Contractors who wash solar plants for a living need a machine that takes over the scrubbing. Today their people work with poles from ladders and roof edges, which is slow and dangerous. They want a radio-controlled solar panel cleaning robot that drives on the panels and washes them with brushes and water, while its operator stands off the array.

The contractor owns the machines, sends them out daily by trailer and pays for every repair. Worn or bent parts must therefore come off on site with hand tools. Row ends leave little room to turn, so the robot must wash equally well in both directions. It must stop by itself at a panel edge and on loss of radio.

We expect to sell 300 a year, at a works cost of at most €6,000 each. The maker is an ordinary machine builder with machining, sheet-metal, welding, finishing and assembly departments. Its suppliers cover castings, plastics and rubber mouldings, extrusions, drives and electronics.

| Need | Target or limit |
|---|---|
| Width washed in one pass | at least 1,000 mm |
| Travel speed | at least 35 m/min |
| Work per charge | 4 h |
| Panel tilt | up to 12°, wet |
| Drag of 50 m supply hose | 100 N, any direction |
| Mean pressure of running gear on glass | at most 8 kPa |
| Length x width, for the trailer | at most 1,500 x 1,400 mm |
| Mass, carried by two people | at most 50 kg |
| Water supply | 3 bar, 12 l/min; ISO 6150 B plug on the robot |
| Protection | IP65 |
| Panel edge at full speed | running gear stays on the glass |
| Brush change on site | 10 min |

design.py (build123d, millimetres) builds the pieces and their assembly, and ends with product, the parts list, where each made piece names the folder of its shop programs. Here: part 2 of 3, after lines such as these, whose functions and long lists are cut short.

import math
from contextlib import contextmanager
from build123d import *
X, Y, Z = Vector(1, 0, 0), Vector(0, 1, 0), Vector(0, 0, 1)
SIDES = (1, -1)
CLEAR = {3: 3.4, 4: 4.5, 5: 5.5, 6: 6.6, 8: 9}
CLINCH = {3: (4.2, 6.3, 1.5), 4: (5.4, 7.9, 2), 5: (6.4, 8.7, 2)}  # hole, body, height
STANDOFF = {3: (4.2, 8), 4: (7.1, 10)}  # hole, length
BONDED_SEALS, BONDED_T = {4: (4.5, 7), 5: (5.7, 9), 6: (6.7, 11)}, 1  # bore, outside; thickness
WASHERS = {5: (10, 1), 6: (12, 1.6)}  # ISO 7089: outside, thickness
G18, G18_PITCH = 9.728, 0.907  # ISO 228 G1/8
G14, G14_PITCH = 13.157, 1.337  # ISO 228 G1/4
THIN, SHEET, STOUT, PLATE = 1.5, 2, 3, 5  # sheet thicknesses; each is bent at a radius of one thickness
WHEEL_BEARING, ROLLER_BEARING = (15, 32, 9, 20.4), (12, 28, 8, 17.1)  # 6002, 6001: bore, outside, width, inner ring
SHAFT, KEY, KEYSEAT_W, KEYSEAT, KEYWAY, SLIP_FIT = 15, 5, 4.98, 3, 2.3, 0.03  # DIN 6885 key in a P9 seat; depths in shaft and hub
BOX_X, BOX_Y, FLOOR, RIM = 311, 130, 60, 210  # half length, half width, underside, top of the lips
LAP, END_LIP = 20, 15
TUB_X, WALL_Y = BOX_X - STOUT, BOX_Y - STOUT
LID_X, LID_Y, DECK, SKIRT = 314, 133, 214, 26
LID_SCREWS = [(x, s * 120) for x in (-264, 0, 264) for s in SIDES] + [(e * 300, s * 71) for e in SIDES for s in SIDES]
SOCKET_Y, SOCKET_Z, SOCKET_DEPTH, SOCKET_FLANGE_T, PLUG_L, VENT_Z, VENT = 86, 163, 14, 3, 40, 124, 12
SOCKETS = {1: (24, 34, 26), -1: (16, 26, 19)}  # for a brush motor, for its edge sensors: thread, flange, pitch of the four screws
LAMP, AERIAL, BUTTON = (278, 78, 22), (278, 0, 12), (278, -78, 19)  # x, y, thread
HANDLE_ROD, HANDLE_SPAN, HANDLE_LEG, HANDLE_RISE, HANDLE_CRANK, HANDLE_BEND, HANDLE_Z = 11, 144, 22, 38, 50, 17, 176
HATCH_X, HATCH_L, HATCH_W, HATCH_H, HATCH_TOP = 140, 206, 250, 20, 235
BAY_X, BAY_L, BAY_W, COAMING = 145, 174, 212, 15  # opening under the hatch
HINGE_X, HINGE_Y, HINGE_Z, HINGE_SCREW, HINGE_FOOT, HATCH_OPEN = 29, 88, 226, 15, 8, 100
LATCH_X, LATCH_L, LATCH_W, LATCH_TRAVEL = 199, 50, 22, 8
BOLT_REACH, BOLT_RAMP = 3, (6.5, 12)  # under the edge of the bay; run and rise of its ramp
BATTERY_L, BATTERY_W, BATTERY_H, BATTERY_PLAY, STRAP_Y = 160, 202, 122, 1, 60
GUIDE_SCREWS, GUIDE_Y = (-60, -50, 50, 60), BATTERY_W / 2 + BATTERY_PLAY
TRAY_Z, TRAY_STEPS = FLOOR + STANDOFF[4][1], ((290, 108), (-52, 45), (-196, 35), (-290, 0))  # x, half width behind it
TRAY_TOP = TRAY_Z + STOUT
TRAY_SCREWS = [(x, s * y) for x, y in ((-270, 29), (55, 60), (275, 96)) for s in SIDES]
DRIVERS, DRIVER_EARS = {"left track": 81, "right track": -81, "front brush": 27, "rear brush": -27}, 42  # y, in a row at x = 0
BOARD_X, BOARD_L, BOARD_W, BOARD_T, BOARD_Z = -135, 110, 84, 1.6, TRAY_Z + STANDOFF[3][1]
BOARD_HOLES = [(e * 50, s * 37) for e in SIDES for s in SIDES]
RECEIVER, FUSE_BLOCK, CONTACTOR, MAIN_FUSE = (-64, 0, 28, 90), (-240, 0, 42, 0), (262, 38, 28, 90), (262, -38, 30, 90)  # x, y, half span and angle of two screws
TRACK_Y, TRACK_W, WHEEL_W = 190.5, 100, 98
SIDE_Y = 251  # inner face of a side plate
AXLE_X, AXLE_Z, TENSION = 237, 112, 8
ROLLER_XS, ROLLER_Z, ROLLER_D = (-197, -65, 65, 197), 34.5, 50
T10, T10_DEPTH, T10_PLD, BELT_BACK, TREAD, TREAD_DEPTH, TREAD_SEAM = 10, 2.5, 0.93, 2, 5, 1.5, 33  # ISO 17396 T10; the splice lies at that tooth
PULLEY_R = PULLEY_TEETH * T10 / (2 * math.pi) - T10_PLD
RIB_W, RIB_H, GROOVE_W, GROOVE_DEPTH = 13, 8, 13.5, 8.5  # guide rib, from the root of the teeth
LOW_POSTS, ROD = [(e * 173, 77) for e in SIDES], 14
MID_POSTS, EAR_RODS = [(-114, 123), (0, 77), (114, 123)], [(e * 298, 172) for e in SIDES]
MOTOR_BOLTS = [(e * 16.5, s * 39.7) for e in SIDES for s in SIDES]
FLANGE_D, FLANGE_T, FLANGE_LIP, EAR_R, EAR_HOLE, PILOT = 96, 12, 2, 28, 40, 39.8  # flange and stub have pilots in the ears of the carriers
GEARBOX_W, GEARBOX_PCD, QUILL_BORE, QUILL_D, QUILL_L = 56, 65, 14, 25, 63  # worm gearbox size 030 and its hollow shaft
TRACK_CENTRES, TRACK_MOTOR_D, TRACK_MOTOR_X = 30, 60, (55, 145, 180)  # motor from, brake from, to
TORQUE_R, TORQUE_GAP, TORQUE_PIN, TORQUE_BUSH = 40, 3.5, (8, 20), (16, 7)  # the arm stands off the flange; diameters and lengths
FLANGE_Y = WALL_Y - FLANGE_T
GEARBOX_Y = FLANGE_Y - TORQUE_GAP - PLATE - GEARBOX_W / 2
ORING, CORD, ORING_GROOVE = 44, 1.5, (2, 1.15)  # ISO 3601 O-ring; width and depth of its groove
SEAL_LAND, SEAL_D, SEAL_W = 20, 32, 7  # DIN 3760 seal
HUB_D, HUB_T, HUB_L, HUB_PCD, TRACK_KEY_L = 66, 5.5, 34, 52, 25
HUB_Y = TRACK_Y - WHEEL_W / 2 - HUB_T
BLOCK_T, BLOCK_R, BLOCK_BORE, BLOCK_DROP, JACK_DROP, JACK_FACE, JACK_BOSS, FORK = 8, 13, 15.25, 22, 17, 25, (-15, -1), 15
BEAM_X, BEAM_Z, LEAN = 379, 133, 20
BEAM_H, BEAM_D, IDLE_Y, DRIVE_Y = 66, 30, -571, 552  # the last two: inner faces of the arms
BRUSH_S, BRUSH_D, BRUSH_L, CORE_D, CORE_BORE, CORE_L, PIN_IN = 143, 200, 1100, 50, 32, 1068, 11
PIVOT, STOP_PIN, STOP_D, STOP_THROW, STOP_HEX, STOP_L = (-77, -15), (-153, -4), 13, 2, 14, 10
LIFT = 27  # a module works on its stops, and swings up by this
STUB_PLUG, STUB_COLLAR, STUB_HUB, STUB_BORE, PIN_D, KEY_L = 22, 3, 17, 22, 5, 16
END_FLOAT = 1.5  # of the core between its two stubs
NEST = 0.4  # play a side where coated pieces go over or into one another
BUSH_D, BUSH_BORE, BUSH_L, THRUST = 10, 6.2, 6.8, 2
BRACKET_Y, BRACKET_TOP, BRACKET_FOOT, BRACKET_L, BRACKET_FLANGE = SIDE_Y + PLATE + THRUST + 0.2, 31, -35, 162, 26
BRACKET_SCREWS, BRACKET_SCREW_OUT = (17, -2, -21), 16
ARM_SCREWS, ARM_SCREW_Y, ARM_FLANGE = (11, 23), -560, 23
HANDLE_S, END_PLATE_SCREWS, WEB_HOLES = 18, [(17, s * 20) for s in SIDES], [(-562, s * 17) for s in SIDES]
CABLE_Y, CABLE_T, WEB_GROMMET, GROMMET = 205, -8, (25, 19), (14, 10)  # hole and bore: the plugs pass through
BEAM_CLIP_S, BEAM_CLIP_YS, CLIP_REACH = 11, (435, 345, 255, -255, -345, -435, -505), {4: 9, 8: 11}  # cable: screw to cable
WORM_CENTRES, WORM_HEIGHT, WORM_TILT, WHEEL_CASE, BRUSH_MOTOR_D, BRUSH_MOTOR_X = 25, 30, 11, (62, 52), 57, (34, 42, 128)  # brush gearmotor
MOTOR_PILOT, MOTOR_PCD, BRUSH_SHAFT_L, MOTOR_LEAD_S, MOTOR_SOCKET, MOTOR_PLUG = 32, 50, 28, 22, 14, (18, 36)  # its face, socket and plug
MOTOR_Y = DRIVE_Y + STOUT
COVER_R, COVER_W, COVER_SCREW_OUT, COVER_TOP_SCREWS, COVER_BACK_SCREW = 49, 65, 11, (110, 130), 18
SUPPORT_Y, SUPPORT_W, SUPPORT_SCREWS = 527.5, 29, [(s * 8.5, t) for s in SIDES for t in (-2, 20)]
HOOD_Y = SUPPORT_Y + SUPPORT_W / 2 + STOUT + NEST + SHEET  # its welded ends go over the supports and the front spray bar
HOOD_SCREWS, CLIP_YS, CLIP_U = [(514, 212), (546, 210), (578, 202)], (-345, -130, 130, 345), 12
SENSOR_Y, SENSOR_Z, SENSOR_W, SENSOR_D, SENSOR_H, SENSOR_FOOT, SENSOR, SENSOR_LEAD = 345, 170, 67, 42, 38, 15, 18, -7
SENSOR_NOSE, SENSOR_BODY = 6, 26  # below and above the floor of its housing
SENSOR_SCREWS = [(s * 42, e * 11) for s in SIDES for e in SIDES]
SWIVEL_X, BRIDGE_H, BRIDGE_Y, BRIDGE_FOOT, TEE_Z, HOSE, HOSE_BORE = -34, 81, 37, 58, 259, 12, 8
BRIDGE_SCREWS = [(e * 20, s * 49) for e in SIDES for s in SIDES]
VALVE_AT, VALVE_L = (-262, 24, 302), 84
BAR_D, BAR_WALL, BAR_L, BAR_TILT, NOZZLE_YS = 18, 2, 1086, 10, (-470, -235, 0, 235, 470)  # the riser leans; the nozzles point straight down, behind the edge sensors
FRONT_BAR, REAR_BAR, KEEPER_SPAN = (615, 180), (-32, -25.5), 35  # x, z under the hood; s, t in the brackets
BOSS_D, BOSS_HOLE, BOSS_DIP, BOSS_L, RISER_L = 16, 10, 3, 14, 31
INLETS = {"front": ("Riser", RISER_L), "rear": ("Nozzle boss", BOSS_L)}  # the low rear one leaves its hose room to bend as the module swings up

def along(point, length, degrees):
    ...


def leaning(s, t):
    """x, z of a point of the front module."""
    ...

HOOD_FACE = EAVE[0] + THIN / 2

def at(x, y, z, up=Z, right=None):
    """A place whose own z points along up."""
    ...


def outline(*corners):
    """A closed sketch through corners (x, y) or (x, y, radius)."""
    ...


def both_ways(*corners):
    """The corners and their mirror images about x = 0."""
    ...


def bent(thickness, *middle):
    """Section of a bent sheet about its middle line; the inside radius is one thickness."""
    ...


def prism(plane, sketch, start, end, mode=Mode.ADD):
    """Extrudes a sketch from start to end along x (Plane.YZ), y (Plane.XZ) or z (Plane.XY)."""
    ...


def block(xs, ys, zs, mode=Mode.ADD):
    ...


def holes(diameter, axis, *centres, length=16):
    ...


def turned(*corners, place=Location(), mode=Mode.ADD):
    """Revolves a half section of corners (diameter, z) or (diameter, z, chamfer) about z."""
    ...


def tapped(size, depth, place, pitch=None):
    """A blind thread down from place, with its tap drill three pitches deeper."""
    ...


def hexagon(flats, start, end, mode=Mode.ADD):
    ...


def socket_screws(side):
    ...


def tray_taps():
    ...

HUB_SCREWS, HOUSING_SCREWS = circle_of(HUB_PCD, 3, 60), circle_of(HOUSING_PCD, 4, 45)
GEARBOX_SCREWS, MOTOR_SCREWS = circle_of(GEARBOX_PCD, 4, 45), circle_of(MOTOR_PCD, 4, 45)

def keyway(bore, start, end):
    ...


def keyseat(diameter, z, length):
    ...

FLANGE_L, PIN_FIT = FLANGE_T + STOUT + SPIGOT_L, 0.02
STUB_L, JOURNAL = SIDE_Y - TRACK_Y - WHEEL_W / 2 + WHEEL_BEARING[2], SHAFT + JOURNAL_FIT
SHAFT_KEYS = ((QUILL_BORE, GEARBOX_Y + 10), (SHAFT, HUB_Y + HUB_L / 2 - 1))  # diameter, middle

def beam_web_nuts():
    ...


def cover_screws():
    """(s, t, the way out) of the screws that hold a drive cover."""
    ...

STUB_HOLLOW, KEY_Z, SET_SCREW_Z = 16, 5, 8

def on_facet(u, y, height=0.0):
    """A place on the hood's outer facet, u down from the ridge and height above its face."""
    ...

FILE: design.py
def make_sensor_housing():
    front, y, z, flat = SENSOR_D - THIN / 2, (SENSOR_W - THIN) / 2, (SENSOR_H - THIN) / 2, 2 * THIN
    with BuildPart() as housing:
        prism(Plane.XY, bent(THIN, *[(b, a) for a, b in both_ways((SENSOR_W / 2 + SENSOR_FOOT, THIN / 2), (y, THIN / 2), (y, front))]), flat - SENSOR_H / 2, SENSOR_H / 2 - flat)
        prism(Plane.XZ, bent(THIN, (0.5, z), (front, z), (front, -z), (0.5, -z)), flat - SENSOR_W / 2, SENSOR_W / 2 - flat)
        for e in SIDES:  # top and bottom close over the sides
            block((0.5, SENSOR_D - flat - 1), (-SENSOR_W / 2, SENSOR_W / 2), (e * SENSOR_H / 2, e * (SENSOR_H / 2 - THIN)))
        fillet(housing.edges().filter_by(Axis.X).filter_by(lambda e: abs(e.center().Y) > SENSOR_W / 2 + SENSOR_FOOT - 0.1), 4)
        holes(CLEAR[3], X, *[(0, py, pz) for py, pz in SENSOR_SCREWS], length=4)
        holes(SENSOR + 0.5, Z, (SENSOR_D / 2, 0, -z), length=4)
    return housing.part


RISER_TILT = Rot(0, -BAR_TILT, 0)
RISER_WAY = (RISER_TILT * Pos(Z)).position


def make_spray_tube():
    with BuildPart() as tube:
        with BuildSketch(Plane.XZ):
            Circle(BAR_D / 2)
            Circle(BAR_D / 2 - BAR_WALL, mode=Mode.SUBTRACT)
        extrude(amount=BAR_L / 2, both=True)
        holes(BOSS_HOLE, Z, *[(0, y, -BAR_D / 2) for y in NOZZLE_YS], length=BAR_D)
        holes(BOSS_HOLE, RISER_WAY, RISER_WAY * (BAR_D / 2), length=BAR_D)
    return tube.part


BOSS_THREAD, BOSS_BORE = 8, 6


def boss(length):
    """Stands in a hole of the spray tube, bevelled for the weld, and takes a G1/8 fitting."""
    with BuildPart() as socket:
        turned((BOSS_BORE, -BOSS_DIP), (BOSS_HOLE - 0.1, -BOSS_DIP, 0.3), (BOSS_HOLE - 0.1, 0), (BOSS_HOLE + 1, 0), (BOSS_D, 2.5), (BOSS_D, length, 0.5), (BOSS_BORE, length))
        tapped(G18, BOSS_THREAD, Pos(0, 0, length), G18_PITCH)
    return socket.part


def make_nozzle_boss():
    return boss(BOSS_L)


def make_riser():
    return boss(RISER_L)


PLUG_CAP, PLUG_THREAD = HOOD_Y - SHEET - NEST - BAR_L / 2, 10


def make_bar_plug():
    bore = BAR_D - 2 * BAR_WALL - 0.3
    with BuildPart() as plug:
        turned((0, -16), (bore, -16, 0.5), (bore, 0), (BAR_D, 0), (BAR_D, PLUG_CAP, 0.5), (0, PLUG_CAP))
        tapped(6, PLUG_THREAD, Pos(0, 0, PLUG_CAP))
    return plug.part


# ---------------------------------------------------------------- bought parts

def screw(standard, size, length):
    head = {"ISO4762": {4: (7, 4), 5: (8.5, 5), 6: (10, 6)}, "ISO7380": {3: (5.7, 1.65), 4: (7.6, 2.2), 5: (9.5, 2.75), 6: (10.5, 3.3)}}
    shank = [(0, -length), (size, -length, 0.1 * size)]
    with BuildPart() as part:
        if standard == "ISO4762":
            across, top = head[standard][size]
            turned(*shank, (size, 0), (across, 0), (across, top, 0.1 * size), (0, top))
        elif standard == "ISO7380":
            across, top = head[standard][size]
            turned(*shank, (size, 0), (across, 0), (across, 0.15 * top), (0.85 * across, 0.6 * top), (0.6 * across, top), (0, top))
        elif standard == "ISO10642":
            top = 0
            turned(*shank, (size, -0.62 * size), (2.24 * size, 0), (0, 0))
        else:
            top = 0
            turned(*shank, (size, 0), (0, 0))
        hexagon({"ISO4762": 0.8, "ISO4026": 0.5}.get(standard, 0.6) * size, top - 0.45 * size, top, Mode.SUBTRACT)
    return part.part


def washer_screw(size, length):
    """A cap screw with a captive washer, whose underside is z = 0."""
    outside, thickness = WASHERS[size]
    with BuildPart() as part:
        add(Pos(0, 0, thickness) * screw("ISO4762", size, length))
        turned((0, 0), (outside, 0), (outside, thickness), (0, thickness))
    return part.part


def ring(bore, outside, height):
    with BuildPart() as part:
        turned((bore, 0), (outside, 0), (outside, height), (bore, height))
    return part.part


def bonded_seal(size):  # its rubber lip is drawn pressed flat
    return ring(*BONDED_SEALS[size], BONDED_T)


def outer_ring(bearing):
    return ring(bearing[3] + 0.1, bearing[1], bearing[2])


def inner_ring(bearing):
    return ring(bearing[0], bearing[3], bearing[2])


def nut(thread, flats, height, collar=0):
    with BuildPart() as part:
        hexagon(flats, 0, height)
        if collar:
            turned((0, height), (0.94 * flats, height), (0.8 * flats, height + collar), (0, height + collar))
        holes(thread, Z, (0, 0, 0), length=60)
    return part.part


def clinch_nut(size):
    shank, body, height = CLINCH[size]
    with BuildPart() as part:
        turned((size, -0.9), (shank, -0.9), (shank, 0), (body, 0), (body, height), (size, height))
    return part.part


def grommet(hole, bore, panel):  # the inner lip is drawn folded, as it passes the hole
    with BuildPart() as part:
        turned((bore, 2), (hole + 4, 2, 0.8), (hole + 4, 0), (hole, 0), (hole, -panel), (hole + 1.2, -panel), (hole - 0.5, -panel - 2), (bore, -panel - 2))
    return part.part


def make_torque_pin():
    diameter, length = TORQUE_PIN
    with BuildPart() as pin:
        turned((0, 0), (diameter, 0, 0.8), (diameter, length, 0.8), (0, length))
    return pin.part


def make_flange_bolt():
    with BuildPart() as bolt:
        turned((0, -16), (8, -16, 0.8), (8, 0), (18, 0), (18, 1.2), (13, 2.6), (0, 2.6))
        hexagon(13, 1, 8.1)
    return bolt.part


def make_wing_screw():
    with BuildPart() as wing:
        turned((0, -10), (6, -10, 0.6), (6, 0), (13, 0), (11, 6), (0, 6))
        prism(Plane.XZ, outline(*both_ways((5, 1), (13, 6, 2), (11, 14, 3), (3, 5))), -1.2, 1.2)
    return wing.part


def make_floor_standoff():  # its hexagon head, which is clinched flush into the sheet, is not drawn
    diameter, length = STANDOFF[4]
    with BuildPart() as standoff:
        turned((0, 0), (diameter, 0), (diameter, length), (4, length), (4, 2), (0, 2))
    return standoff.part


def parallel_key(length):
    with BuildPart() as key:
        with BuildSketch():
            SlotOverall(length, KEY)
        extrude(amount=KEY)
    return key.part


def make_o_ring():
    with BuildPart() as o_ring:
        Torus((ORING + CORD) / 2, CORD / 2)
    return o_ring.part


def make_shaft_seal():
    with BuildPart() as seal:
        turned((SEAL_LAND + 2, 0), (SEAL_D, 0, 0.4), (SEAL_D, SEAL_W, 0.4), (SEAL_D - 3, SEAL_W), (SEAL_D - 3, 1.5), (SEAL_LAND + 4, 1.5), (SEAL_LAND + 3, 6), (SEAL_LAND + 1, 6), (SEAL_LAND, 5))
    return seal.part


GEARBOX_THREAD, MOTOR_THREAD = 13, 11


def make_track_motor():  # z is the output axis, with a mounting face on each side; motor and brake lie along x, above it
    face, (start, brake, end), worm = GEARBOX_W / 2, TRACK_MOTOR_X, at(0, TRACK_CENTRES, 0, X)
    with BuildPart() as motor:
        prism(Plane.XY, outline(*both_ways((40, -40, 6), (40, 57, 10))), 3 - face, face - 3)
        turned((0, -face), (75, -face, 0.5), (75, face, 0.5), (0, face))
        turned((0, 0), (44, 0), (44, start), (TRACK_MOTOR_D, start, 1), (TRACK_MOTOR_D, brake, 1), (56, brake), (56, end, 2), (0, end), place=worm)
        turned((0, -face), (QUILL_D + 0.1, -face), (QUILL_D + 0.1, -5.1), (40.2, -5.1), (40.2, 5.1), (QUILL_D + 0.1, 5.1), (QUILL_D + 0.1, face), (0, face), mode=Mode.SUBTRACT)
        for x, y in GEARBOX_SCREWS:
            for e in SIDES:
                tapped(6, GEARBOX_THREAD, at(x, y, e * face, e * Z))
    return motor.part


def make_track_motor_shaft():  # hollow
    end = QUILL_L / 2
    with BuildPart() as quill:
        turned((QUILL_BORE, -end, 0.5), (QUILL_D, -end, 0.5), (QUILL_D, -5), (40, -5), (40, 5), (QUILL_D, 5), (QUILL_D, end, 0.5), (QUILL_BORE, end, 0.5))
        keyway(QUILL_BORE, -end, end)
    return quill.part


MOTOR_SOCKET_Z = (STOUT + 1, STOUT + 10)  # its thread


def make_brush_motor():  # z = 0 is the mounting face; the motor lies along the arm, and its socket looks through the arm into the beam
    (case, depth), (neck, start, end) = WHEEL_CASE, BRUSH_MOTOR_X
    worm = Rot(0, 0, WORM_TILT) * at(0, WORM_CENTRES, -WORM_HEIGHT, -X)
    with BuildPart() as motor:
        turned((0, 2.5), (MOTOR_PILOT, 2.5, 0.5), (MOTOR_PILOT, 0), (case, 0, 1), (case, -depth, 3), (0, -depth))
        turned((0, -24), (26, -24, 2), (26, neck), (BRUSH_MOTOR_D - 4, neck, 1), (BRUSH_MOTOR_D - 4, start), (BRUSH_MOTOR_D, start, 0.5), (BRUSH_MOTOR_D, end, 2), (0, end), place=worm)
        turned((0, -10), (MOTOR_SOCKET, -10), (MOTOR_SOCKET, MOTOR_SOCKET_Z[1], 0.5), (0, MOTOR_SOCKET_Z[1]), place=Pos(MOTOR_LEAD_S - BRUSH_S, 0))
        turned((0, 2.5), (SHAFT + 0.1, 2.5), (SHAFT + 0.1, -24.9), (22.2, -24.9), (22.2, -35.1), (0, -35.1), mode=Mode.SUBTRACT)
        for x, y in MOTOR_SCREWS:
            tapped(5, MOTOR_THREAD, Pos(x, y))
    return motor.part


def make_brush_motor_shaft():
    with BuildPart() as shaft:
        turned((0, -35), (22, -35), (22, -25), (SHAFT - SLIP_FIT, -25), (SHAFT - SLIP_FIT, BRUSH_SHAFT_L, 0.5), (0, BRUSH_SHAFT_L))
        keyseat(SHAFT, MOTOR_Y - CORE_L / 2 - KEY_Z, KEY_L)
    return shaft.part


def make_brush():  # round, with 44 rows of tufts of one length; those that stand on the panel are parted, and bend at a knee
    root, knee, tip, rows, tufts = CORE_D / 2 - 1, 75, BRUSH_D / 2, 44, 36
    step, panel = BRUSH_L / tufts, leaning(BRUSH_S, 0)[1] - 1

    def comb(*corners):
        return Solid.extrude(Face(Wire.make_polygon([(r, -1, y) for r, y in corners])), (0, 2, 0))

    def row(angle, shift, reach):
        foot, plumb = CORE_L / 2 - 1, angle + LEAN - 90
        if abs(math.sin(math.radians(angle))) < 0.15:  # room for the pins
            foot = reach = CORE_L / 2 - 2 * PIN_IN
        peaks = [y for k in range(tufts + 1) if abs(y := (k + shift) * step - BRUSH_L / 2) < reach - step / 2]
        edge = [(tip, -reach), *[corner for y in peaks for corner in ((tip, y - 2), (tip - 22, y), (tip, y + 2))], (tip, reach)]
        down = math.cos(math.radians(plumb))
        if tip * down <= panel:
            return [comb((root, -foot), *edge, (root, foot))]
        bend = math.copysign(math.degrees(math.acos((panel - knee * down) / (tip - knee))), plumb) - plumb
        stem = comb((root, -foot), (knee + 1, -foot), (knee + 1, foot), (root, foot))
        return [stem, comb((knee, 1 - foot), *edge, (knee, foot - 1)).rotate(Axis((knee, 0, 0), Z), bend)]

    with BuildPart() as brush:
        turned((CORE_BORE, -CORE_L / 2), (CORE_D, -CORE_L / 2), (CORE_D, CORE_L / 2), (CORE_BORE, CORE_L / 2))
        with BuildSketch(Plane.YZ):  # open slots for the pins of the stubs
            with Locations(*[(0, e * CORE_L / 2) for e in SIDES]):
                SlotCenterToCenter(2 * (PIN_IN + 1), PIN_D + 0.1, rotation=90)
        extrude(amount=CORE_D, both=True, mode=Mode.SUBTRACT)
        add([solid.rotate(Axis.Z, k * 360 / rows) for k in range(rows) for solid in row(k * 360 / rows, k % 3 / 3, BRUSH_L / 2 - 7 * (k % 2))], clean=False)
    return brush.part


def make_hinge_base():
    low = DECK - HINGE_Z
    with BuildPart() as base:
        block((-15, 4), (-19, 19), (low, low + 3))
        stop = along(along((0, 0), 5, HATCH_OPEN), 6.5, HATCH_OPEN + 90)
        with BuildSketch(Plane.XZ):
            Circle(4.7)
            add(outline((3, low), (3, 0), along(stop, -5, HATCH_OPEN + 90), stop, (-10, low)))
        extrude(amount=7.8, both=True)
        with Locations(at(0, 0, 0, Y)):
            Cylinder(2, 22)
        holes(CLEAR[3], Z, *[(-HINGE_FOOT, e * HINGE_SCREW, low) for e in SIDES])
    return base.part


LEAF = 2.85


def make_hinge_leaf():
    face = HATCH_X - HATCH_L / 2 - HINGE_X
    with BuildPart() as leaf:
        block((face - LEAF, face), (-19, 19), (-8, 7))
        for e in SIDES:
            with BuildSketch(Plane.XZ.offset(e * 9.5)):
                Circle(4.7)
                Rectangle(face, 9.4, align=(Align.MIN, Align.CENTER))
                Circle(2.05, mode=Mode.SUBTRACT)
            extrude(amount=1.5, both=True)
        holes(CLEAR[3], X, *[(face, e * HINGE_SCREW, 0) for e in SIDES])
    return leaf.part


BOLT_TOP = DECK - SHEET - HATCH_TOP - 0.2


def make_latch_housing():
    x, y = LATCH_L / 2, LATCH_W / 2
    with BuildPart() as housing:
        with BuildSketch():
            RectangleRounded(LATCH_L + 6, LATCH_W + 6, 2)
        extrude(amount=3)
        prism(Plane.XZ, outline((-x, 0), (-x, -SHEET), (3 - x, -10), (x, -10), (x, 0)), -y, y)
        for s in SIDES:
            prism(Plane.YZ, outline((s * y, -SHEET), (s * (y + 0.7), -SHEET), (s * y, -8)), -8, 8)
        block((4 - x, x - 1.5), (1.5 - y, y - 1.5), (-8.5, 1.5), Mode.SUBTRACT)
        block((6 - x, x - 4), (3 - y, y - 3), (0, 3), Mode.SUBTRACT)
        block((5, x - 1.5), (-6.2, 6.2), (-10, -8), Mode.SUBTRACT)
    return housing.part


def make_latch_slide():
    x, y, tip = LATCH_L / 2 - 1.5, LATCH_W / 2 - 1.7, BAY_X + BAY_L / 2 - LATCH_X + BOLT_REACH
    heel = (tip - BOLT_RAMP[0], BOLT_TOP - BOLT_RAMP[1])
    with BuildPart() as slide:
        block((LATCH_TRAVEL + 2.5 - x, x), (-y, y), (-8.3, 1.3))
        block((-2, 16), (-6.5, 6.5), (-6, 2), Mode.SUBTRACT)  # for the finger
        for rib in (-10, -6):
            block((rib - 0.8, rib + 0.8), (-6.5, 6.5), (1, 2.6))
        prism(Plane.XZ, outline((15, -8), (22, -8), (22, BOLT_TOP), (tip, BOLT_TOP), (tip, BOLT_TOP - 0.5), heel, (15, heel[1])), -6, 6)
    return slide.part


def panel_part(thread, depth, *above):
    """A round part that a nut holds in a panel; z = 0 is the panel's face."""
    with BuildPart() as part:
        turned((0, -depth), (thread, -depth, 0.5), (thread, 0), *above)
    return part.part


LAMP_BASE = 9


def make_lamp():
    return panel_part(LAMP[2], 24, (34, 0), (34, LAMP_BASE, 0.5), (0, LAMP_BASE))


def make_lamp_dome():
    with BuildPart() as dome:
        with Locations((0, 0, LAMP_BASE + 4)):
            Sphere(16)
        block((-20, 20), (-20, 20), (-10, LAMP_BASE), Mode.SUBTRACT)
    return dome.part


def make_aerial():
    return panel_part(AERIAL[2], 14, (42, 0), (42, 12, 0.8), (39, 12), (34, 15), (0, 15))


def make_vent():
    return panel_part(VENT, 10, (22, 0), (22, 5, 1), (14, 5), (14, 9, 1), (8, 9), (8, 7), (0, 7))


SOCKET_THREAD = 10


def socket(side):  # the gasket under its flange is not drawn
    thread, flange, _ = SOCKETS[side]
    with BuildPart() as part:
        add(panel_part(thread, SOCKET_DEPTH, (thread, SOCKET_FLANGE_T + SOCKET_THREAD, 0.5), (0, SOCKET_FLANGE_T + SOCKET_THREAD)))
        with BuildSketch():
            RectangleRounded(flange, flange, 3)
            with Locations(*socket_screws(side)):
                Circle(CLEAR[3] / 2, mode=Mode.SUBTRACT)
        extrude(amount=SOCKET_FLANGE_T)
    return part.part


def plug(side):
    thread = SOCKETS[side][0]
    ring_d, body, gland = thread + 4, 0.5 * thread + 8, 0.5 * thread + 7
    with BuildPart() as part:
        turned((thread, 0), (ring_d, 0, 1), (ring_d, 14, 1), (body, 14), (body, 20), (body - 2, 21), (body, 22), (body, 26), (body - 3, 28),
               (gland, 28), (gland, PLUG_L - 3, 1), (thread / 2, PLUG_L - 3), (thread / 2 - 1, PLUG_L), (0, PLUG_L), (0, SOCKET_THREAD), (thread, SOCKET_THREAD))
        with Locations((0, 0, PLUG_L - 7)), PolarLocations(gland / 2, 6):  # flutes of the gland nut
            Cylinder(1.5, 8, mode=Mode.SUBTRACT)
    return part.part


def plug_latch(side):  # locks the plug's ring
    radius = SOCKETS[side][0] / 2 + 2
    with BuildPart() as latch:
        prism(Plane.YZ, outline((radius - 1, 1), (radius + 2.5, 1, 1), (radius + 2, 13), (radius + 3, 18), (radius + 2, 18), (radius - 1, 13)), -radius / 4, radius / 4)
        Cylinder(radius, 2 * PLUG_L, mode=Mode.SUBTRACT)
    return latch.part


def cord_plug(thread, depth, diameter, length):
    """Moulded on its lead, with a screw ring."""
    with BuildPart() as part:
        turned((thread, 0), (diameter, 0, 0.5), (diameter, depth + 2, 0.5), (thread, depth + 2), (thread, 0.7 * length), (0.7 * thread, length), (0, length), (0, depth), (thread, depth))
    return part.part


def make_edge_sensor():  # goes in nose first, so its side lead passes neither the hole nor the nut
    with BuildPart() as sensor:
        add(panel_part(SENSOR, SENSOR_NOSE, (23, 0), (23, 3, 1), (SENSOR, 3), (SENSOR, SENSOR_BODY, 0.5), (0, SENSOR_BODY)))
        holes(15, Z, (0, 0, -SENSOR_NOSE), length=1)
    return sensor.part

def module(length, width, height, ears, fins=0):
    """An electrical unit on a 2 mm foot, held by two M3 screws on its x axis."""
    with BuildPart() as unit:
        with BuildSketch():
            RectangleRounded(2 * ears + 10, width, 3)
        extrude(amount=2)
        with BuildSketch():
            RectangleRounded(length, width, 2)
        extrude(amount=height)
        if fins:
            with Locations((0, 0, height)), GridLocations(5, 0, fins, 1):
                Box(2.5, width, 12, mode=Mode.SUBTRACT)
        holes(CLEAR[3], Z, *[(e * ears, 0, 0) for e in SIDES])
    return unit.part


def make_battery():
    with BuildPart() as pack:
        with BuildSketch():
            RectangleRounded(BATTERY_L, BATTERY_W, 6)
        extrude(amount=BATTERY_H)
        prism(Plane.YZ, Pos(0, BATTERY_H) * outline((44, 0), (40, 26, 6), (-40, 26, 6), (-44, 0), (-39, 0), (-36, 22, 3), (36, 22, 3), (39, 0)), -10, 10)  # handle, over the middle
        turned((0, 0), (18, 0), (18, 5, 1), (0, 5), place=Pos(-55, -60, BATTERY_H))  # two-pole charging socket, under its cap
        block((52, 68), (-72, -48), (BATTERY_H - 10, BATTERY_H), Mode.SUBTRACT)  # socket
    return pack.part


def make_battery_plug():
    with BuildPart() as plug:
        block((-8, 8), (-12.02, 12.02), (-10, 0))
        block((-10, 12), (-14, 14), (0, 13))
    return plug.part


def make_battery_strap():
    with BuildPart() as strap:
        with BuildSketch(Plane.XZ):
            with Locations((0, (BATTERY_H - STOUT) / 2)):
                RectangleRounded(BATTERY_L + 3, BATTERY_H + STOUT + 3, 1.5)
                Rectangle(BATTERY_L, BATTERY_H + STOUT, mode=Mode.SUBTRACT)
        extrude(amount=12.5, both=True)
    return strap.part


def clip_height(cable):
    return cable / 2 + 1.2


def cable_clip(cable):
    reach, height = CLIP_REACH[cable], clip_height(cable)
    with BuildPart() as clip:
        with BuildSketch(Plane.XZ):
            with Locations((reach, height)):
                Circle(height)
            add(outline((-4, 0), (reach, 0), (reach, 2), (-4, 2)))
            with Locations((reach, height)):
                Circle(cable / 2, mode=Mode.SUBTRACT)
        extrude(amount=4, both=True)
        holes(CLEAR[3], Z, (0, 0, 0))
    return clip.part


SPLITTER_H, SPLITTER_PLUG = 13, (8, 7, 9.7, 24)  # IEC 61076-2-104 M8 plug: thread, its length, diameter, length
SPLITTER_PORTS = [at(x, s * 15, SPLITTER_H / 2, s * Y) for x, s in ((0, 1), (7, -1), (-7, -1))]  # from the box, to the near and the far sensor


def make_splitter():
    size, length = SPLITTER_PLUG[:2]
    with BuildPart() as splitter:
        with BuildSketch():
            RectangleRounded(28, 30, 2)
        extrude(amount=SPLITTER_H)
        for place in SPLITTER_PORTS:
            turned((0, 0), (size, 0), (size, length, 0.5), (0, length), place=place)
    return splitter.part


UNION_NECK = 22


def make_union_body():
    with BuildPart() as body:
        hexagon(24, 0, 37)
        turned((0, 0), (29, 0), (29, 34.5), (24, 37), (0, 37), mode=Mode.INTERSECT)
        turned((0, -UNION_NECK), (20, -UNION_NECK, 0.7), (20, 0), (0, 0))
        turned((0, 37), (14.1, 37), (14.1, 20), (18.2, 20), (18.2, 14.9), (HOSE_BORE, 14.9), (HOSE_BORE, 10 - UNION_NECK), (G14, 10 - UNION_NECK), (G14, -UNION_NECK), (0, -UNION_NECK), mode=Mode.SUBTRACT)
    return body.part


def make_union_spindle():  # ends in an ISO 6150 B quick-coupling plug
    with BuildPart() as spindle:
        turned((7, 15), (18, 15), (18, 19.9), (14, 19.9), (14, 37.2), (21, 37.2), (21, 40), (14.5, 44), (14.5, 56), (11, 58), (11, 62), (14.5, 64), (14.5, 67), (11.5, 68), (11.5, 73, 0.8), (7, 73))
    return spindle.part


TEE_ARM, TEE_STEM, GRIP = 25, DECK + BRIDGE_H - UNION_NECK - TEE_Z, 13


def make_tee():
    with BuildPart() as tee:
        turned((0, 0), (16, 0), (16, TEE_STEM), (G14, TEE_STEM), (G14, TEE_STEM + 9, 0.6), (0, TEE_STEM + 9))
        for e in SIDES:
            turned((0, 0), (15, 0), (15, 10), (19, 10, 1), (19, TEE_ARM - 3, 1), (16, TEE_ARM - 3), (16, TEE_ARM), (0, TEE_ARM), place=at(0, 0, 0, e * X))
        holes(HOSE, X, *[(e * TEE_ARM, 0, 0) for e in SIDES], length=2 * GRIP)
        holes(HOSE_BORE, X, (0, 0, 0), length=2 * TEE_ARM)
        holes(HOSE_BORE - 1, Z, (0, 0, 20), length=40)
    return tee.part


def make_link_hose():
    start, end = Vector(SWIVEL_X - TEE_ARM, 0, TEE_Z), Vector(VALVE_AT) + X * (VALVE_L / 2)
    with BuildPart() as hose:
        with BuildLine():
            Line(X * GRIP, (0, 0, 0))
            Spline((0, 0, 0), end - start, tangents=(-X, -X))
            Line(end - start, end - start - X * GRIP)
        with BuildSketch(Plane.YZ.offset(GRIP)):
            Circle(HOSE / 2)
            Circle(HOSE_BORE / 2, mode=Mode.SUBTRACT)
        sweep()
    return hose.part


def make_valve_body():  # the water runs along x, the plug stands along z
    end = VALVE_L / 2
    with BuildPart() as body:
        for e in SIDES:
            turned((0, 0), (19, 0), (19, 16), (22, 18), (22, end - 7, 1), (15, end - 7), (15, end - 4), (20, end - 4), (20, end, 0.5), (0, end), place=at(0, 0, 0, e * X))
        turned((0, -13), (25, -13, 2), (25, 15), (0, 15))
        holes(HOSE, X, *[(e * end, 0, 0) for e in SIDES], length=2 * GRIP)
        holes(HOSE_BORE, X, (0, 0, 0), length=VALVE_L)
        turned((0, -9), (16, -9), (16, 8), (19, 8), (19, 11), (16, 11), (16, 15), (0, 15), mode=Mode.SUBTRACT)
        for x, y in ((10.5, -4), (-4, 10.5)):  # quarter-turn stops
            block((x - 1.5, x + 1.5), (y - 1.5, y + 1.5), (14, 18))
    return body.part


def make_valve_knob():
    with BuildPart() as knob:
        turned((0, -8.95), (15.94, -8.95), (15.94, 8.05), (18.9, 8.05), (18.9, 10.95), (15.94, 10.95), (15.94, 18.3), (25, 18.3), (25, 22, 1), (0, 22))
        block((0, 12), (-2.5, 2.5), (15.3, 19))
        with BuildSketch(Plane.XY.offset(21)):
            SlotOverall(32, 7)
        extrude(amount=9)
        holes(HOSE_BORE, X, (0, 0, 0), length=20)
    return knob.part


FITTING_L = 23


def make_hose_fitting():
    with BuildPart() as fitting:
        hexagon(19, 0, 16)
        turned((0, -7), (G18, -7, 0.5), (G18, 0), (18, 0), (18, 19), (15, 19), (15, 21), (19, 21), (19, FITTING_L), (0, FITTING_L))
        holes(BOSS_BORE, Z, (0, 0, 0), length=40)
        holes(HOSE, Z, (0, 0, FITTING_L), length=2 * GRIP)
    return fitting.part


def make_nozzle():
    with BuildPart() as nozzle:
        hexagon(12, 0, 6)
        turned((0, -7), (G18, -7, 0.5), (G18, 0), (11, 0), (11, 13, 1), (0, 13))
        turned((0, -7), (5, -7), (5, 9), (1.5, 10), (1.5, 13), (0, 13), mode=Mode.SUBTRACT)
        prism(Plane.XZ, outline((0, 10.5), (1.2, 13.5), (-1.2, 13.5)), -6, 6, Mode.SUBTRACT)
    return nozzle.part


# ---------------------------------------------------------------- where each copy goes, in the order of assembly

PLACES, BODIES, JOINS, ORDER, JOINTS = {}, {"frame": []}, [], [], []
now = {"body": "frame", "steps": ORDER}
FRONT, REAR = Location(), Rot(0, 0, 180)
MODULE = Pos(BEAM_X, 0, BEAM_Z) * Rot(0, LEAN, 0)


def heading(place, way=Z):
    return [round(v, 5) for v in (Location((0, 0, 0), place.orientation) * Pos(way)).position]


def point(place, x=0, y=0, z=0):
    return [round(v, 3) for v in (place * Pos(x, y, z)).position]


def copy(piece, place, body=None):
    PLACES.setdefault(piece, []).append(place)
    name = f"{piece}-{len(PLACES[piece])}"
    BODIES.setdefault(body or now["body"], []).append(name)
    return name


def step(names, way=None, travel=None, **how):
    now["steps"].append({"put": names, **({"from": way, "travel": travel} if way else {}), **how})


def reach_in(piece, *places, travel=30, clear=(0.85, 0.8), to=None):
    """Fasteners that are lowered into the robot, at x and y times clear, before they go in along their axis."""
    for place in places:
        across = [round((factor - 1) * v, 1) for factor, v in zip(clear, point(place, z=travel))]
        step([name := copy(piece, place)], path=[heading(place, travel * Z), [*across, 0], [0, 0, 200]])
        JOINS.extend([[name, to, "press"]] if to else [])


def put(piece, *places, way=Z, travel=30, body=None, to=None, by="press"):
    """Copies that come in along way, in their own frame; to and by name a join."""
    names, ways = [copy(piece, place, body) for place in places], [heading(place, way) for place in places]
    for k, direction in enumerate(ways):
        if direction not in ways[:k]:
            step([name for name, other in zip(names, ways) if other == direction], direction, travel)
    JOINS.extend([name, to, by] for name in names if to)
    return names[0]


@contextmanager
def aside(name, way=None, travel=150, body=None, **how):
    """A group that is built on the bench and then fitted as one."""
    before, steps = dict(now), []
    now.update(steps=steps, body=body or now["body"])
    yield
    now.update(before)
    now["steps"].append({"group": name, "steps": steps})
    step(["@" + name], way and list(way), travel, **how)


def hinge(name, on, place, **more):
    JOINTS.append({"name": name, "type": "hinge", "on": on, "moves": name, "at": point(place), "axis": heading(place), **more})


def unit(fixed, moving, place, body, way=Z, travel=60, turned_to=None):
    """The two parts of a bought unit; the second is on body."""
    names = [copy(fixed, place), copy(moving, turned_to or place, body)]
    step(names, heading(place, way), travel)
    return names


def bearing(size, place, seat, seat_body, shaft_body, way=Z):
    names = [copy(f"Bearing {size} outer", place, seat_body), copy(f"Bearing {size} inner", place, shaft_body)]
    step(names, heading(place, way), 45)
    JOINS.append([names[0], seat, "press"])
    return names[1]


def wheel(piece, axle_piece, spacer_piece, size, width, place, body):
    """A wheel on two bearings and a fixed axle; collar, shoulders and spacers shut the bearings in."""
    rim = put(piece, place, body=body)
    first = bearing(size, place * Pos(0, 0, -WHEEL_W / 2), rim, body, "frame", -Z)
    shaft = put(axle_piece, place, travel=140, to=first)
    JOINS.append([shaft, bearing(size, place * Pos(0, 0, WHEEL_W / 2 - width), rim, body, "frame"), "press"])
    put(spacer_piece, *[place * at(0, 0, e * WHEEL_W / 2, e * Z) for e in SIDES])
    return rim


def keyed(shaft, place, diameter, z, length, body):
    put(f"Key 5x5x{length}", place * at(diameter / 2 - KEYSEAT, 0, z, X, Z), body=body, to=shaft)


def sealed(piece, *places, fit=put):
    """Screws through the skin of the box, each with a self-centring bonded seal under its head."""
    fit(f"Bonded seal {piece.split()[-1][:2]}", *places)
    fit(piece, *[place * Pos(0, 0, BONDED_T) for place in places])


def panel_mount(piece, thread, place, sheet):
    name = put(piece, place, travel=45)
    put(f"Panel nut M{thread}", place * at(0, 0, -sheet, -Z), travel=28)
    return name


def build_box():
    tub = put("Tub", Location())
    sides = {s: put(piece, Location(), way=s * Y, to=tub, by="weld") for s, piece in zip(SIDES, ("Left side", "Right side"))}  # TIG, watertight
    for x, y in LID_SCREWS:
        on_side = abs(y) > BOX_Y - LAP
        reach_in("Clinch nut M4", at(x, y, RIM - (STOUT if on_side else SHEET), -Z), travel=10, to=sides[math.copysign(1, y)] if on_side else tub)
    for turn in (FRONT, REAR):
        reach_in("Clinch nut M3", *[turn * at(TUB_X - SHEET, s * SOCKET_Y + y, SOCKET_Z + z, -X) for s in SIDES for y, z in socket_screws(s)], travel=20, to=tub)
    put("Floor standoff", *[Pos(x, y, FLOOR) for x, y in TRAY_SCREWS], way=-Z, to=tub)
    return tub, sides


def flat(s, x, y, z, thick):
    """The place of a plate that stands along x, with its inner face y out from the middle."""
    return at(x, s * (y + thick / 2) + thick / 2, z, -Y)


def build_side(s):
    outward = lambda x, y, z, right=X: at(x, s * y, z, s * Y, right)
    inward = lambda x, z: at(x, s * WALL_Y, z, -s * Y)
    put("Roller carrier", flat(s, 0, BOX_Y, 0, PLATE), way=-s * Z)
    put("Carrier spacer", *[outward(x, BOX_Y + PLATE, z, Z) for x, z in LOW_POSTS])
    put("Cross rod", *[outward(x, BOX_Y, z, Z) for x, z in MID_POSTS + EAR_RODS])
    sealed("Cap screw M6x16", *[inward(x, z) for x, z in LOW_POSTS + MID_POSTS + EAR_RODS], fit=reach_in)
    put("Handle", outward(0, BOX_Y, HANDLE_Z, -s * X))
    sealed("Cap screw M6x12", *[inward(e * HANDLE_SPAN / 2, HANDLE_Z) for e in SIDES])


def build_track(s, side):
    out, name, drive = s * Y, lambda part: f"{side} {part}", f"{side} track"
    outward = lambda x, y, z, right=X: at(x, s * y, z, out, right)
    inward = lambda x, y, z: at(x, s * y, z, -out)
    face, line, arm_y = outward(-AXLE_X, FLANGE_Y, AXLE_Z), outward(-AXLE_X, 0, AXLE_Z, Z), GEARBOX_Y + GEARBOX_W / 2
    with aside(name("drive unit"), path=[list(-60 * out), [0, 0, 200]]):
        flange = put("Motor flange", face)
        put("Torque pin", face * Pos(TORQUE_R, 0, FLANGE_T - TORQUE_PIN[1]), way=-Z, to=flange)
        inner = bearing(6002, face * Pos(0, 0, FLANGE_LIP), flange, "frame", drive)
        shaft = put("Drive shaft", line, travel=100, body=drive, to=inner)
        put("Shaft seal", face * Pos(0, 0, FLANGE_L - 0.7 - SEAL_W), travel=50, to=flange)
        put("O-ring", face * Pos(0, 0, FLANGE_T - ORING_GROOVE[1] / 2), travel=50)
        put("Gearbox spacer", line * Pos(0, 0, GEARBOX_Y + QUILL_L / 2), way=-Z, travel=80, body=drive)
        for diameter, z in SHAFT_KEYS:
            keyed(shaft, line, diameter, z, TRACK_KEY_L, drive)
        with aside(name("gearmotor"), -out, 80):
            motor = unit("Track motor", "Track motor shaft", at(-AXLE_X, s * GEARBOX_Y, AXLE_Z, -Y), drive, turned_to=line * Pos(0, 0, GEARBOX_Y))
            arm = put("Torque arm", outward(-AXLE_X, arm_y, AXLE_Z))
            put("Countersunk screw M6x16", *[outward(dx - AXLE_X, arm_y + PLATE, AXLE_Z + dz) for dx, dz in GEARBOX_SCREWS])
            put("Torque bush", outward(TORQUE_R - AXLE_X, arm_y + 0.5, AXLE_Z), to=arm)
        put("Thick washer M6", inward(-AXLE_X, GEARBOX_Y - QUILL_L / 2, AXLE_Z), body=drive)
        put("Cap screw M6x16", inward(-AXLE_X, GEARBOX_Y - QUILL_L / 2 - THICK_WASHER, AXLE_Z), body=drive)  # the keys carry the torque
    sealed("Button screw M5x12", *[outward(dx - AXLE_X, BOX_Y, AXLE_Z + dz) for dx, dz in MOTOR_BOLTS])
    hub = line * Pos(0, 0, HUB_Y)
    with aside(name("drive pulley"), out, body=drive):
        pulley = put("Pulley", outward(-AXLE_X, TRACK_Y, AXLE_Z, -Z))
        put("Drive hub", hub, way=-Z, travel=45)
        put("Countersunk screw M5x16", *[hub * at(x, y, 0, -Z) for x, y in HUB_SCREWS])
        seat = outward(-AXLE_X, SIDE_Y - STUB_L, AXLE_Z)
        put("Pulley stub", seat, body="frame", to=bearing(6002, seat, pulley, drive, "frame"))
    hinge(drive, "frame", at(-AXLE_X, s * TRACK_Y, AXLE_Z, Y))

    blocks = (BOX_Y, SIDE_Y - BLOCK_T)
    put("Tension block", flat(s, AXLE_X, blocks[0], AXLE_Z, BLOCK_T), way=-s * Z)
    phase = math.degrees(2 * AXLE_X % T10 / (PULLEY_R + T10_PLD))
    with aside(name("idler unit"), out):
        followers = {name("idler"): wheel("Pulley", "Idler axle", "Idler spacer", 6002, WHEEL_BEARING[2], Pos(AXLE_X, s * TRACK_Y, AXLE_Z) * Rot(0, -phase, 0) * at(0, 0, 0, out, Z), name("idler"))}
    hinge(name("idler"), "frame", at(AXLE_X, s * TRACK_Y, AXLE_Z, Y))
    belt = [copy(piece, at(0, s * TRACK_Y, 0, -Y)) for piece in ("Track belt", "Track tread")]
    step(belt, in_place="wound")  # endless: it is slipped over the pulleys while the rollers are out and it has 62 mm of slack
    for k, x in enumerate(ROLLER_XS, 1):
        with aside(name(f"roller unit {k}"), out, aside={part: [0, 0, -RIB_H] for part in belt}):  # the slack belt hangs down until the idler is jacked forward
            followers[name(f"roller {k}")] = wheel("Roller", "Roller axle", "Roller spacer", 6001, ROLLER_BEARING[2], outward(x, TRACK_Y, ROLLER_Z), name(f"roller {k}"))
        hinge(name(f"roller {k}"), "frame", at(x, s * TRACK_Y, ROLLER_Z, Y))
    put("Flange bolt M8x16", *[inward(x, BOX_Y, ROLLER_Z) for x in ROLLER_XS])
    put("Roller carrier", flat(s, 0, SIDE_Y - PLATE, 0, PLATE), way=-s * Z)
    put("Flange bolt M8x16", *[outward(x, SIDE_Y, ROLLER_Z) for x in ROLLER_XS])
    put("Tension block", flat(s, AXLE_X, blocks[1], AXLE_Z, BLOCK_T), way=-s * Z)
    put("Set screw M4x25", *[at(AXLE_X - JACK_FACE + 25, s * (y + BLOCK_T / 2), AXLE_Z - JACK_DROP, X) for y in blocks], travel=90)
    COUPLES.extend({"follows": joint, "drive": drive, "between": [rim, pulley], "belt": belt[0]} for joint, rim in followers.items())
    DRIVES.append({"joint": drive, "by": motor, "rated": 8, "peak": 20, "speed": 900, "brake": True})  # 180 W, 3,000 rpm, 20:1 at 72 %: 42 m/min


def close_track(s):
    outward = lambda x, z, y=0: at(x, s * (SIDE_Y + PLATE + y), z, s * Y)
    put("Side plate", at(0, s * SIDE_Y, 0, s * Y, -s * X))
    put("Countersunk screw M6x16", *[outward(x, z) for x, z in EAR_RODS])
    put("Washer screw M6x20", *[outward(x, z) for x, z in MID_POSTS + LOW_POSTS])
    for e in SIDES:
        put("Large washer M6", outward(e * AXLE_X, AXLE_Z))
        AXLE_SCREWS[e, s] = put("Cap screw M6x16", outward(e * AXLE_X, AXLE_Z, WASHER))


def build_electrics():
    with aside("electronics", Z, 200):
        tray = put("Tray", Pos(0, 0, TRAY_Z))
        put("Standoff M3x8", *[Pos(BOARD_X + x, y, TRAY_Z) for x, y in BOARD_HOLES], way=-Z, to=tray)
        put("Controller board", Pos(BOARD_X, 0, BOARD_Z))
        put("Button screw M3x6", *[Pos(BOARD_X + x, y, BOARD_Z + BOARD_T) for x, y in BOARD_HOLES])
        put("Motor driver", *[Pos(0, y, TRAY_TOP) for y in DRIVERS.values()])
        for piece, (x, y, _, angle) in (("Receiver", RECEIVER), ("Fuse block", FUSE_BLOCK), ("Contactor", CONTACTOR), ("Main fuse", MAIN_FUSE)):
            put(piece, Pos(x, y, TRAY_TOP) * Rot(0, 0, angle))
        put("Button screw M3x6", *[Pos(x, y, TRAY_TOP + 2) for x, y in tray_taps()], travel=60)
    put("Button screw M4x8", *[Pos(x, y, TRAY_TOP) for x, y in TRAY_SCREWS])
    for s, end in zip(SIDES, (FRONT, REAR)):
        place = Pos(BAY_X, s * GUIDE_Y, 0) * end
        with aside(f"battery guide {s:+d}", path=[list(-s * 20 * Y), [0, 0, 120]]):
            guide = put("Battery guide", place)
            put("Standoff M4x25", *[place * at(dx, 0, HANDLE_Z, Y) for dx in GUIDE_SCREWS], way=-Z, to=guide)
        sealed("Cap screw M4x10", *[at(BAY_X + dx, s * BOX_Y, HANDLE_Z, s * Y) for dx in GUIDE_SCREWS])
    for s, piece in zip(SIDES, ("Socket", "Sensor socket")):
        for turn in (FRONT, REAR):
            place = turn * at(TUB_X, s * SOCKET_Y, SOCKET_Z, X)
            put(piece, place)
            put("Button screw M3x8", *[place * Pos(x, y, SOCKET_FLANGE_T) for x, y in socket_screws(s)])
        panel_mount("Vent", VENT, at(TUB_X, s * SOCKET_Y, VENT_Z, X), SHEET)
    pack = put("Battery", Pos(BAY_X, 0, TRAY_TOP), travel=160, to=tray, by="rests")
    strap = copy("Battery strap", Pos(BAY_X, STRAP_Y, TRAY_TOP))
    step([strap], in_place="threaded")
    JOINS.extend([strap, held, "tie"] for held in (pack, tray))  # closed by hook and loop
    put("Battery plug", BATTERY_PLUG, to=pack)  # held by its sprung contacts and pulled out by hand


def build_lid(side):
    put("Lid gasket", Pos(0, 0, RIM), to=side, by="glue")
    put("Gasket stop", *[Pos(x, y, RIM) for x, y in LID_SCREWS])
    with aside("lid", Z, 80):
        lid = put("Lid", Pos(0, 0, DECK))
        for end in (FRONT, REAR):
            put("Coaming", Pos(BAY_X, 0, DECK) * end, to=lid, by="weld")
        feet = [(HINGE_X - HINGE_FOOT, s * HINGE_Y + e * HINGE_SCREW) for s in SIDES for e in SIDES]
        put("Clinch nut M4", *[at(SWIVEL_X + x, y, DECK - SHEET, -Z) for x, y in BRIDGE_SCREWS], to=lid)
        put("Clinch nut M3", *[at(x, y, DECK - SHEET, -Z) for x, y in feet], to=lid)
        unit("Lamp", "Lamp dome", Pos(*LAMP[:2], DECK), None)
        put(f"Panel nut M{LAMP[2]}", at(*LAMP[:2], DECK - SHEET, -Z))
        for piece, (x, y, thread) in (("Aerial", AERIAL), ("Main button", BUTTON)):
            panel_mount(piece, thread, at(x, y, DECK, Z, Y), SHEET)
        back, leaves = HATCH_X - HATCH_L / 2, [s * HINGE_Y + e * HINGE_SCREW for s in SIDES for e in SIDES]
        with aside("hatch", Z, 60):
            hatch = put("Hatch", Pos(HATCH_X, 0, HATCH_TOP), body="hatch")
            put("Clinch nut M3", *[at(back + SHEET, y, HINGE_Z, X) for y in leaves], body="hatch", to=hatch)
            put("Hatch seal", at(BAY_X, 0, HATCH_TOP - SHEET, -Z), body="hatch", to=hatch, by="glue")
            for s in SIDES:
                unit("Hinge base", "Hinge leaf", Pos(HINGE_X, s * HINGE_Y, HINGE_Z), "hatch", -X)
            put("Button screw M3x8", *[at(back - LEAF, y, HINGE_Z, -X) for y in leaves], body="hatch")
        put("Button screw M3x8", *[Pos(x, y, DECK + 3) for x, y in feet])
        latch = Pos(LATCH_X, 0, HATCH_TOP)
        parts = [copy("Latch housing", latch, "hatch"), copy("Latch slide", latch, "latch")]
        step(parts, [0, 0, 1], 50, turn={"at": point(latch, LATCH_L / 2 + 3), "axis": [0, 1, 0], "angle": 60})
        JOINS.append([parts[0], hatch, "snap"])
        JOINTS.append({"name": "latch", "type": "slide", "on": "hatch", "moves": "latch", "at": point(latch), "axis": [-1, 0, 0], "range": [0, LATCH_TRAVEL], "holds_by": parts})
        hinge("hatch", "frame", at(HINGE_X, 0, HINGE_Z, -Y), range=[0, HATCH_OPEN], after={"latch": LATCH_TRAVEL}, holds_by="hand")  # the front hose is first pulled from the tee
        top = Pos(SWIVEL_X, 0, DECK + BRIDGE_H)
        with aside("water inlet", Z):
            put("Water bracket", Pos(SWIVEL_X, 0, DECK))
            unit("Union body", "Union spindle", top, "swivel")
            put("Union nut", top * at(0, 0, -STOUT, -Z))
            tee = put("Tee", Pos(SWIVEL_X, 0, TEE_Z), way=-Z)
        hinge("swivel", "frame", top)
        put("Cap screw M4x8", *[Pos(SWIVEL_X + x, y, DECK + STOUT) for x, y in BRIDGE_SCREWS])
    sealed("Button screw M4x12", *[Pos(x, y, DECK) for x, y in LID_SCREWS])
    hose = put("Link hose", Pos(SWIVEL_X - TEE_ARM, 0, TEE_Z), way=-X, to=tee)  # here and in the valve a push-in collet grips it
    valve = unit("Valve body", "Valve knob", at(*VALVE_AT, -Y), "valve", -X)
    JOINS.append([hose, valve[0], "press"])
    hinge("valve", "frame", at(*VALVE_AT, -Y), range=[0, 90], holds_by=valve)


def spray_bar(end, place, way):
    inlet, length = INLETS[end]
    with aside(f"{end} spray bar", way, 110):
        tube = put("Spray tube", place)
        put("Nozzle boss", *[place * at(0, y, -BAR_D / 2, -Z) for y in NOZZLE_YS], to=tube, by="weld")
        put(inlet, place * RISER_TILT * Pos(0, 0, BAR_D / 2), to=tube, by="weld")
        put("Bar plug", *[place * at(0, s * BAR_L / 2, 0, s * Y) for s in SIDES], to=tube, by="weld")
        put("Nozzle", *[place * at(0, y, -BAR_D / 2 - BOSS_L, -Z) for y in NOZZLE_YS])
    put("Hose fitting", place * RISER_TILT * Pos(0, 0, BAR_D / 2 + length))


BARS = {"front": Pos(FRONT_BAR[0], 0, FRONT_BAR[1]), "rear": Pos(point(REAR * MODULE, REAR_BAR[0], 0, REAR_BAR[1]))}


def build_frame_of_module(end, turn):
    m, inner = turn * MODULE, BEAM_H / 2 - STOUT
    beam = put("Beam", m)
    put("Beam end", m * at(0, DRIVE_Y, 0, -Y), way=-Z, to=beam, by="weld")
    put("Clinch nut M5", *[m * at(STOUT, y, t, X) for y, t in beam_web_nuts()], to=beam)
    put("Clinch nut M5", *[m * at(s, ARM_SCREW_Y, e * inner, -e * Z) for s in ARM_SCREWS for e in SIDES], travel=10, to=beam)
    put("Beam grommet", *[m * at(0, s * CABLE_Y, CABLE_T, -X) for s in SIDES], to=beam, by="snap")
    put("Flange grommet", m * Pos(HANDLE_S, -SUPPORT_Y, BEAM_H / 2), to=beam, by="snap")
    for y in BEAM_CLIP_YS:
        put("Motor cable clip" if y > 0 else "Cable clip", m * Pos(BEAM_CLIP_S, y, -inner), way=X)
    put("Button screw M3x10", *[m * at(BEAM_CLIP_S, y, -BEAM_H / 2, -Z) for y in BEAM_CLIP_YS])
    put("Lock nut M3", *[m * Pos(BEAM_CLIP_S, y, 2 - inner) for y in BEAM_CLIP_YS], travel=10)
    put("Handle", m * at(HANDLE_S, 0, BEAM_H / 2, Z, Y))
    put("Cap screw M6x12", *[m * at(HANDLE_S, s * HANDLE_SPAN / 2, inner, -Z) for s in SIDES], travel=90)
    brackets = {}
    for s, piece in zip(SIDES, ("Left bracket", "Right bracket")):
        with aside(f"{end} bracket {s:+d}", heading(m, -X), 30):
            brackets[s] = put(piece, m * Pos(0, s * BRACKET_Y, 0))
            if end == "rear":
                put("Clinch nut M4", *[m * Pos(REAR_BAR[0] + e * KEEPER_SPAN / 2, s * KEEPER_Y, BRACKET_FOOT + STOUT) for e in SIDES], travel=10, to=brackets[s])
        with aside(f"{end} hood support {s:+d}", heading(m, (-0.6, 0, 0.8)), 80):
            spine = put("Support spine", m * Pos(0, s * SUPPORT_Y, 0))
            cheeks = {e: put("Support cheek", turn * at(0, s * SUPPORT_Y + e * (SUPPORT_W + STOUT) / 2 + STOUT / 2, 0, -Y), way=-e * Z, to=spine, by="weld") for e in SIDES}
            put("Clinch nut M4", *[turn * at(x, s * (SUPPORT_Y + SUPPORT_W / 2), z, -s * Y) for x, z in HOOD_SCREWS], travel=10, to=cheeks[s])
    put("Washer screw M5x12", *[m * at(-STOUT, y, t, -X) for y, t in beam_web_nuts()], travel=20)
    return brackets


def build_brush(end, turn):
    m, brush, body = turn * MODULE, f"{end} brush", now["body"]
    axis = lambda y, way=Y, right=X: m * at(BRUSH_S, y, 0, way, right)
    pin = lambda stub, y: put("Spring pin", m * at(BRUSH_S - CORE_D / 2, y, 0, X), travel=60, body=brush, to=stub)
    with aside(f"{end} drive arm", heading(m, Y), 30):
        arm = put("Drive arm", m * Pos(0, DRIVE_Y, 0))
        put("Clinch nut M4", *[m * at(s, DRIVE_Y + COVER_SCREW_OUT, t, -out) * Pos(0, 0, THIN + NEST * abs(out.Z) + STOUT) for s, t, out in cover_screws()], travel=10, to=arm)
    put("Button screw M6x12", *[m * at(s, MOTOR_Y, t, Y) for s, t in END_PLATE_SCREWS])
    motor = unit("Brush motor", "Brush motor shaft", axis(MOTOR_Y, -Y), brush, -Z, turned_to=axis(MOTOR_Y, -Y, Z))
    put("Button screw M5x12", *[m * at(BRUSH_S + s, DRIVE_Y, t, -Y) for s, t in MOTOR_SCREWS])
    put("Motor plug", m * at(MOTOR_LEAD_S, MOTOR_Y - MOTOR_SOCKET_Z[0], 0, -Y), travel=15)
    dog = axis(CORE_L / 2, Y, Z)
    keyed(motor[1], dog, SHAFT, KEY_Z, KEY_L, brush)
    pin(put("Drive stub", dog, way=-Z, body=brush), CORE_L / 2 - PIN_IN)
    put("Set screw M4x5", dog * at(SHAFT / 2 + KEY - KEYSEAT + 5, 0, SET_SCREW_Z, X), body=brush)
    step([copy("Brush", axis(0), brush)], path=[heading(m, -30 * Y), heading(m, 250 * X)])
    with aside(f"{end} idle end", heading(m, -Y), 60):
        collar = -CORE_L / 2 - END_FLOAT
        housing = put("Bearing housing", axis(IDLE_Y))
        inner = bearing(6002, axis(IDLE_Y), housing, body, brush, -Z)
        pin(put("Idle stub", axis(collar, -Y, Z), way=-Z, body=brush, to=inner), collar + PIN_IN)
        put("Idle arm", m * Pos(0, IDLE_Y, 0), way=-Y)
        put("Washer screw M5x12", *[m * at(BRUSH_S + s, IDLE_Y - STOUT, t, -Y) for s, t in HOUSING_SCREWS])
    put("Washer screw M5x12", *[m * at(s, ARM_SCREW_Y, e * (BEAM_H / 2 + NEST + STOUT), e * Z) for s in ARM_SCREWS for e in SIDES])
    with aside(f"{end} drive cover", heading(m, Y), 80):
        band = put("Cover band", m * Pos(0, DRIVE_Y, 0))
        put("Cover face", m * at(0, DRIVE_Y + COVER_W, 0, -Y), way=-Z, to=band, by="weld")  # TIG, ground flush
    put("Button screw M4x8", *[m * at(s, DRIVE_Y + COVER_SCREW_OUT, t, out) for s, t, out in cover_screws()], travel=15)
    hinge(brush, body, axis(0))
    DRIVES.append({"joint": brush, "by": motor, "rated": 4, "peak": 10, "speed": 1800, "brake": False})  # 150 W, 3,000 rpm, 10:1 at 84 %


def under_facet(u, y, depth=0.0):
    return on_facet(u, y, -THIN - depth) * Rot(180, 0, 0)

def build_hood(end, turn):
    with aside(f"{end} hood", Z, 120):
        hood = put("Hood", turn)
        for s in SIDES:
            put("Hood end", turn * at(0, s * (HOOD_Y - SHEET / 2) + SHEET / 2, 0, -Y), way=-s * Z, to=hood, by="weld")
        for s in SIDES:
            foot = turn * Pos(HOOD_FACE, s * SENSOR_Y, SENSOR_Z)
            put("Clinch nut M3", *[foot * at(-THIN, y, z, -X) for y, z in SENSOR_SCREWS], travel=15, to=hood)
            put("Hood grommet", foot * at(0, 0, SENSOR_LEAD, X), to=hood, by="snap")
            with aside(f"{end} edge sensor {s:+d}", heading(turn, X), 60):
                put("Sensor housing", foot)
                seat = foot * Pos(SENSOR_D / 2, 0, THIN - SENSOR_H / 2)
                step([copy("Edge sensor", seat)], path=[[0, 0, SENSOR_NOSE + 1], heading(turn, -45 * X)])
                put(f"Panel nut M{SENSOR}", seat * at(0, 0, -THIN, -Z))
            put("Button screw M3x6", *[foot * at(THIN, y, z, X) for y, z in SENSOR_SCREWS], travel=60)
        put("Cable clip", *[turn * under_facet(CLIP_U, y) for y in CLIP_YS])
        put("Button screw M3x8", *[turn * on_facet(CLIP_U, y) for y in CLIP_YS])
        put("Lock nut M3", *[turn * under_facet(CLIP_U, y, 2) for y in CLIP_YS])
        put("Cable splitter", turn * under_facet(*SPLITTER), to=hood, by="glue")
        put("Splitter plug", *[turn * under_facet(*SPLITTER) * port for port in SPLITTER_PORTS], travel=10)
        if end == "front":
            spray_bar(end, BARS[end], -Z)
            put("Wing screw", *[at(FRONT_BAR[0], s * HOOD_Y, FRONT_BAR[1], s * Y) for s in SIDES])
    put("Button screw M4x8", *[turn * at(x, s * HOOD_Y, z, s * Y) for x, z in HOOD_SCREWS for s in SIDES])


def build_module(end, e, turn):
    m, body = turn * MODULE, f"{end} module"
    hinge(body, "frame", m * at(PIVOT[0], 0, PIVOT[1], -Y), range=[0, LIFT], holds_by="load")
    with aside(body, Z, 300, body):
        brackets = build_frame_of_module(end, turn)
        build_brush(end, turn)
        build_hood(end, turn)
        if end == "rear":
            spray_bar(end, BARS[end], heading(m, -Z))
            for s in SIDES:
                under = m * at(REAR_BAR[0], s * KEEPER_Y, BRACKET_FOOT, -Z)
                put("Bar keeper", under)
                put("Button screw M4x10", *[under * Pos(k * KEEPER_SPAN / 2, 0, PLATE) for k in SIDES])
                put("Set screw M4x5", under * Pos(0, 0, 5 + BRACKET_FOOT + BAR_D / 2 - REAR_BAR[1]))
    for s in SIDES:
        pivot, pin = (m * at(ps, s * (SIDE_Y + PLATE), pt, s * Y) for ps, pt in (PIVOT, STOP_PIN))
        put("Thrust washer", pivot, way=-s * Y, travel=70)
        put("Pivot bush", pivot)
        sleeve = put("Stop sleeve", pin * Pos(STOP_THROW, 0, 0))
        put("Cap screw M6x25", pivot * Pos(0, 0, BUSH_L))  # stays in its lock nut when it is slackened six turns to draw the bush back
        put("Cap screw M6x25", pin * Pos(0, 0, STOP_L))
        reach_in("Lock nut M6", *[place * at(0, 0, -PLATE, -Z) for place in (pivot, pin)], travel=15, clear=(1.07, 1))
        STOPS.extend({"joint": body, "at": angle, "between": [brackets[s], other]} for angle, other in ((0, sleeve), (LIFT, AXLE_SCREWS[e, e * s])))
    for s, piece in zip(SIDES, ("Plug", "Sensor plug")):
        unit(piece, f"{piece} latch", turn * at(TUB_X + SOCKET_FLANGE_T, s * SOCKET_Y, SOCKET_Z, X), None, travel=14)


COUPLES, DRIVES, STOPS, AXLE_SCREWS = [], [], [], {}
WASHER, THICK_WASHER, SPLITTER, KEEPER_Y = 1.6, 3, (28, -420), BRACKET_Y + BRACKET_SCREW_OUT
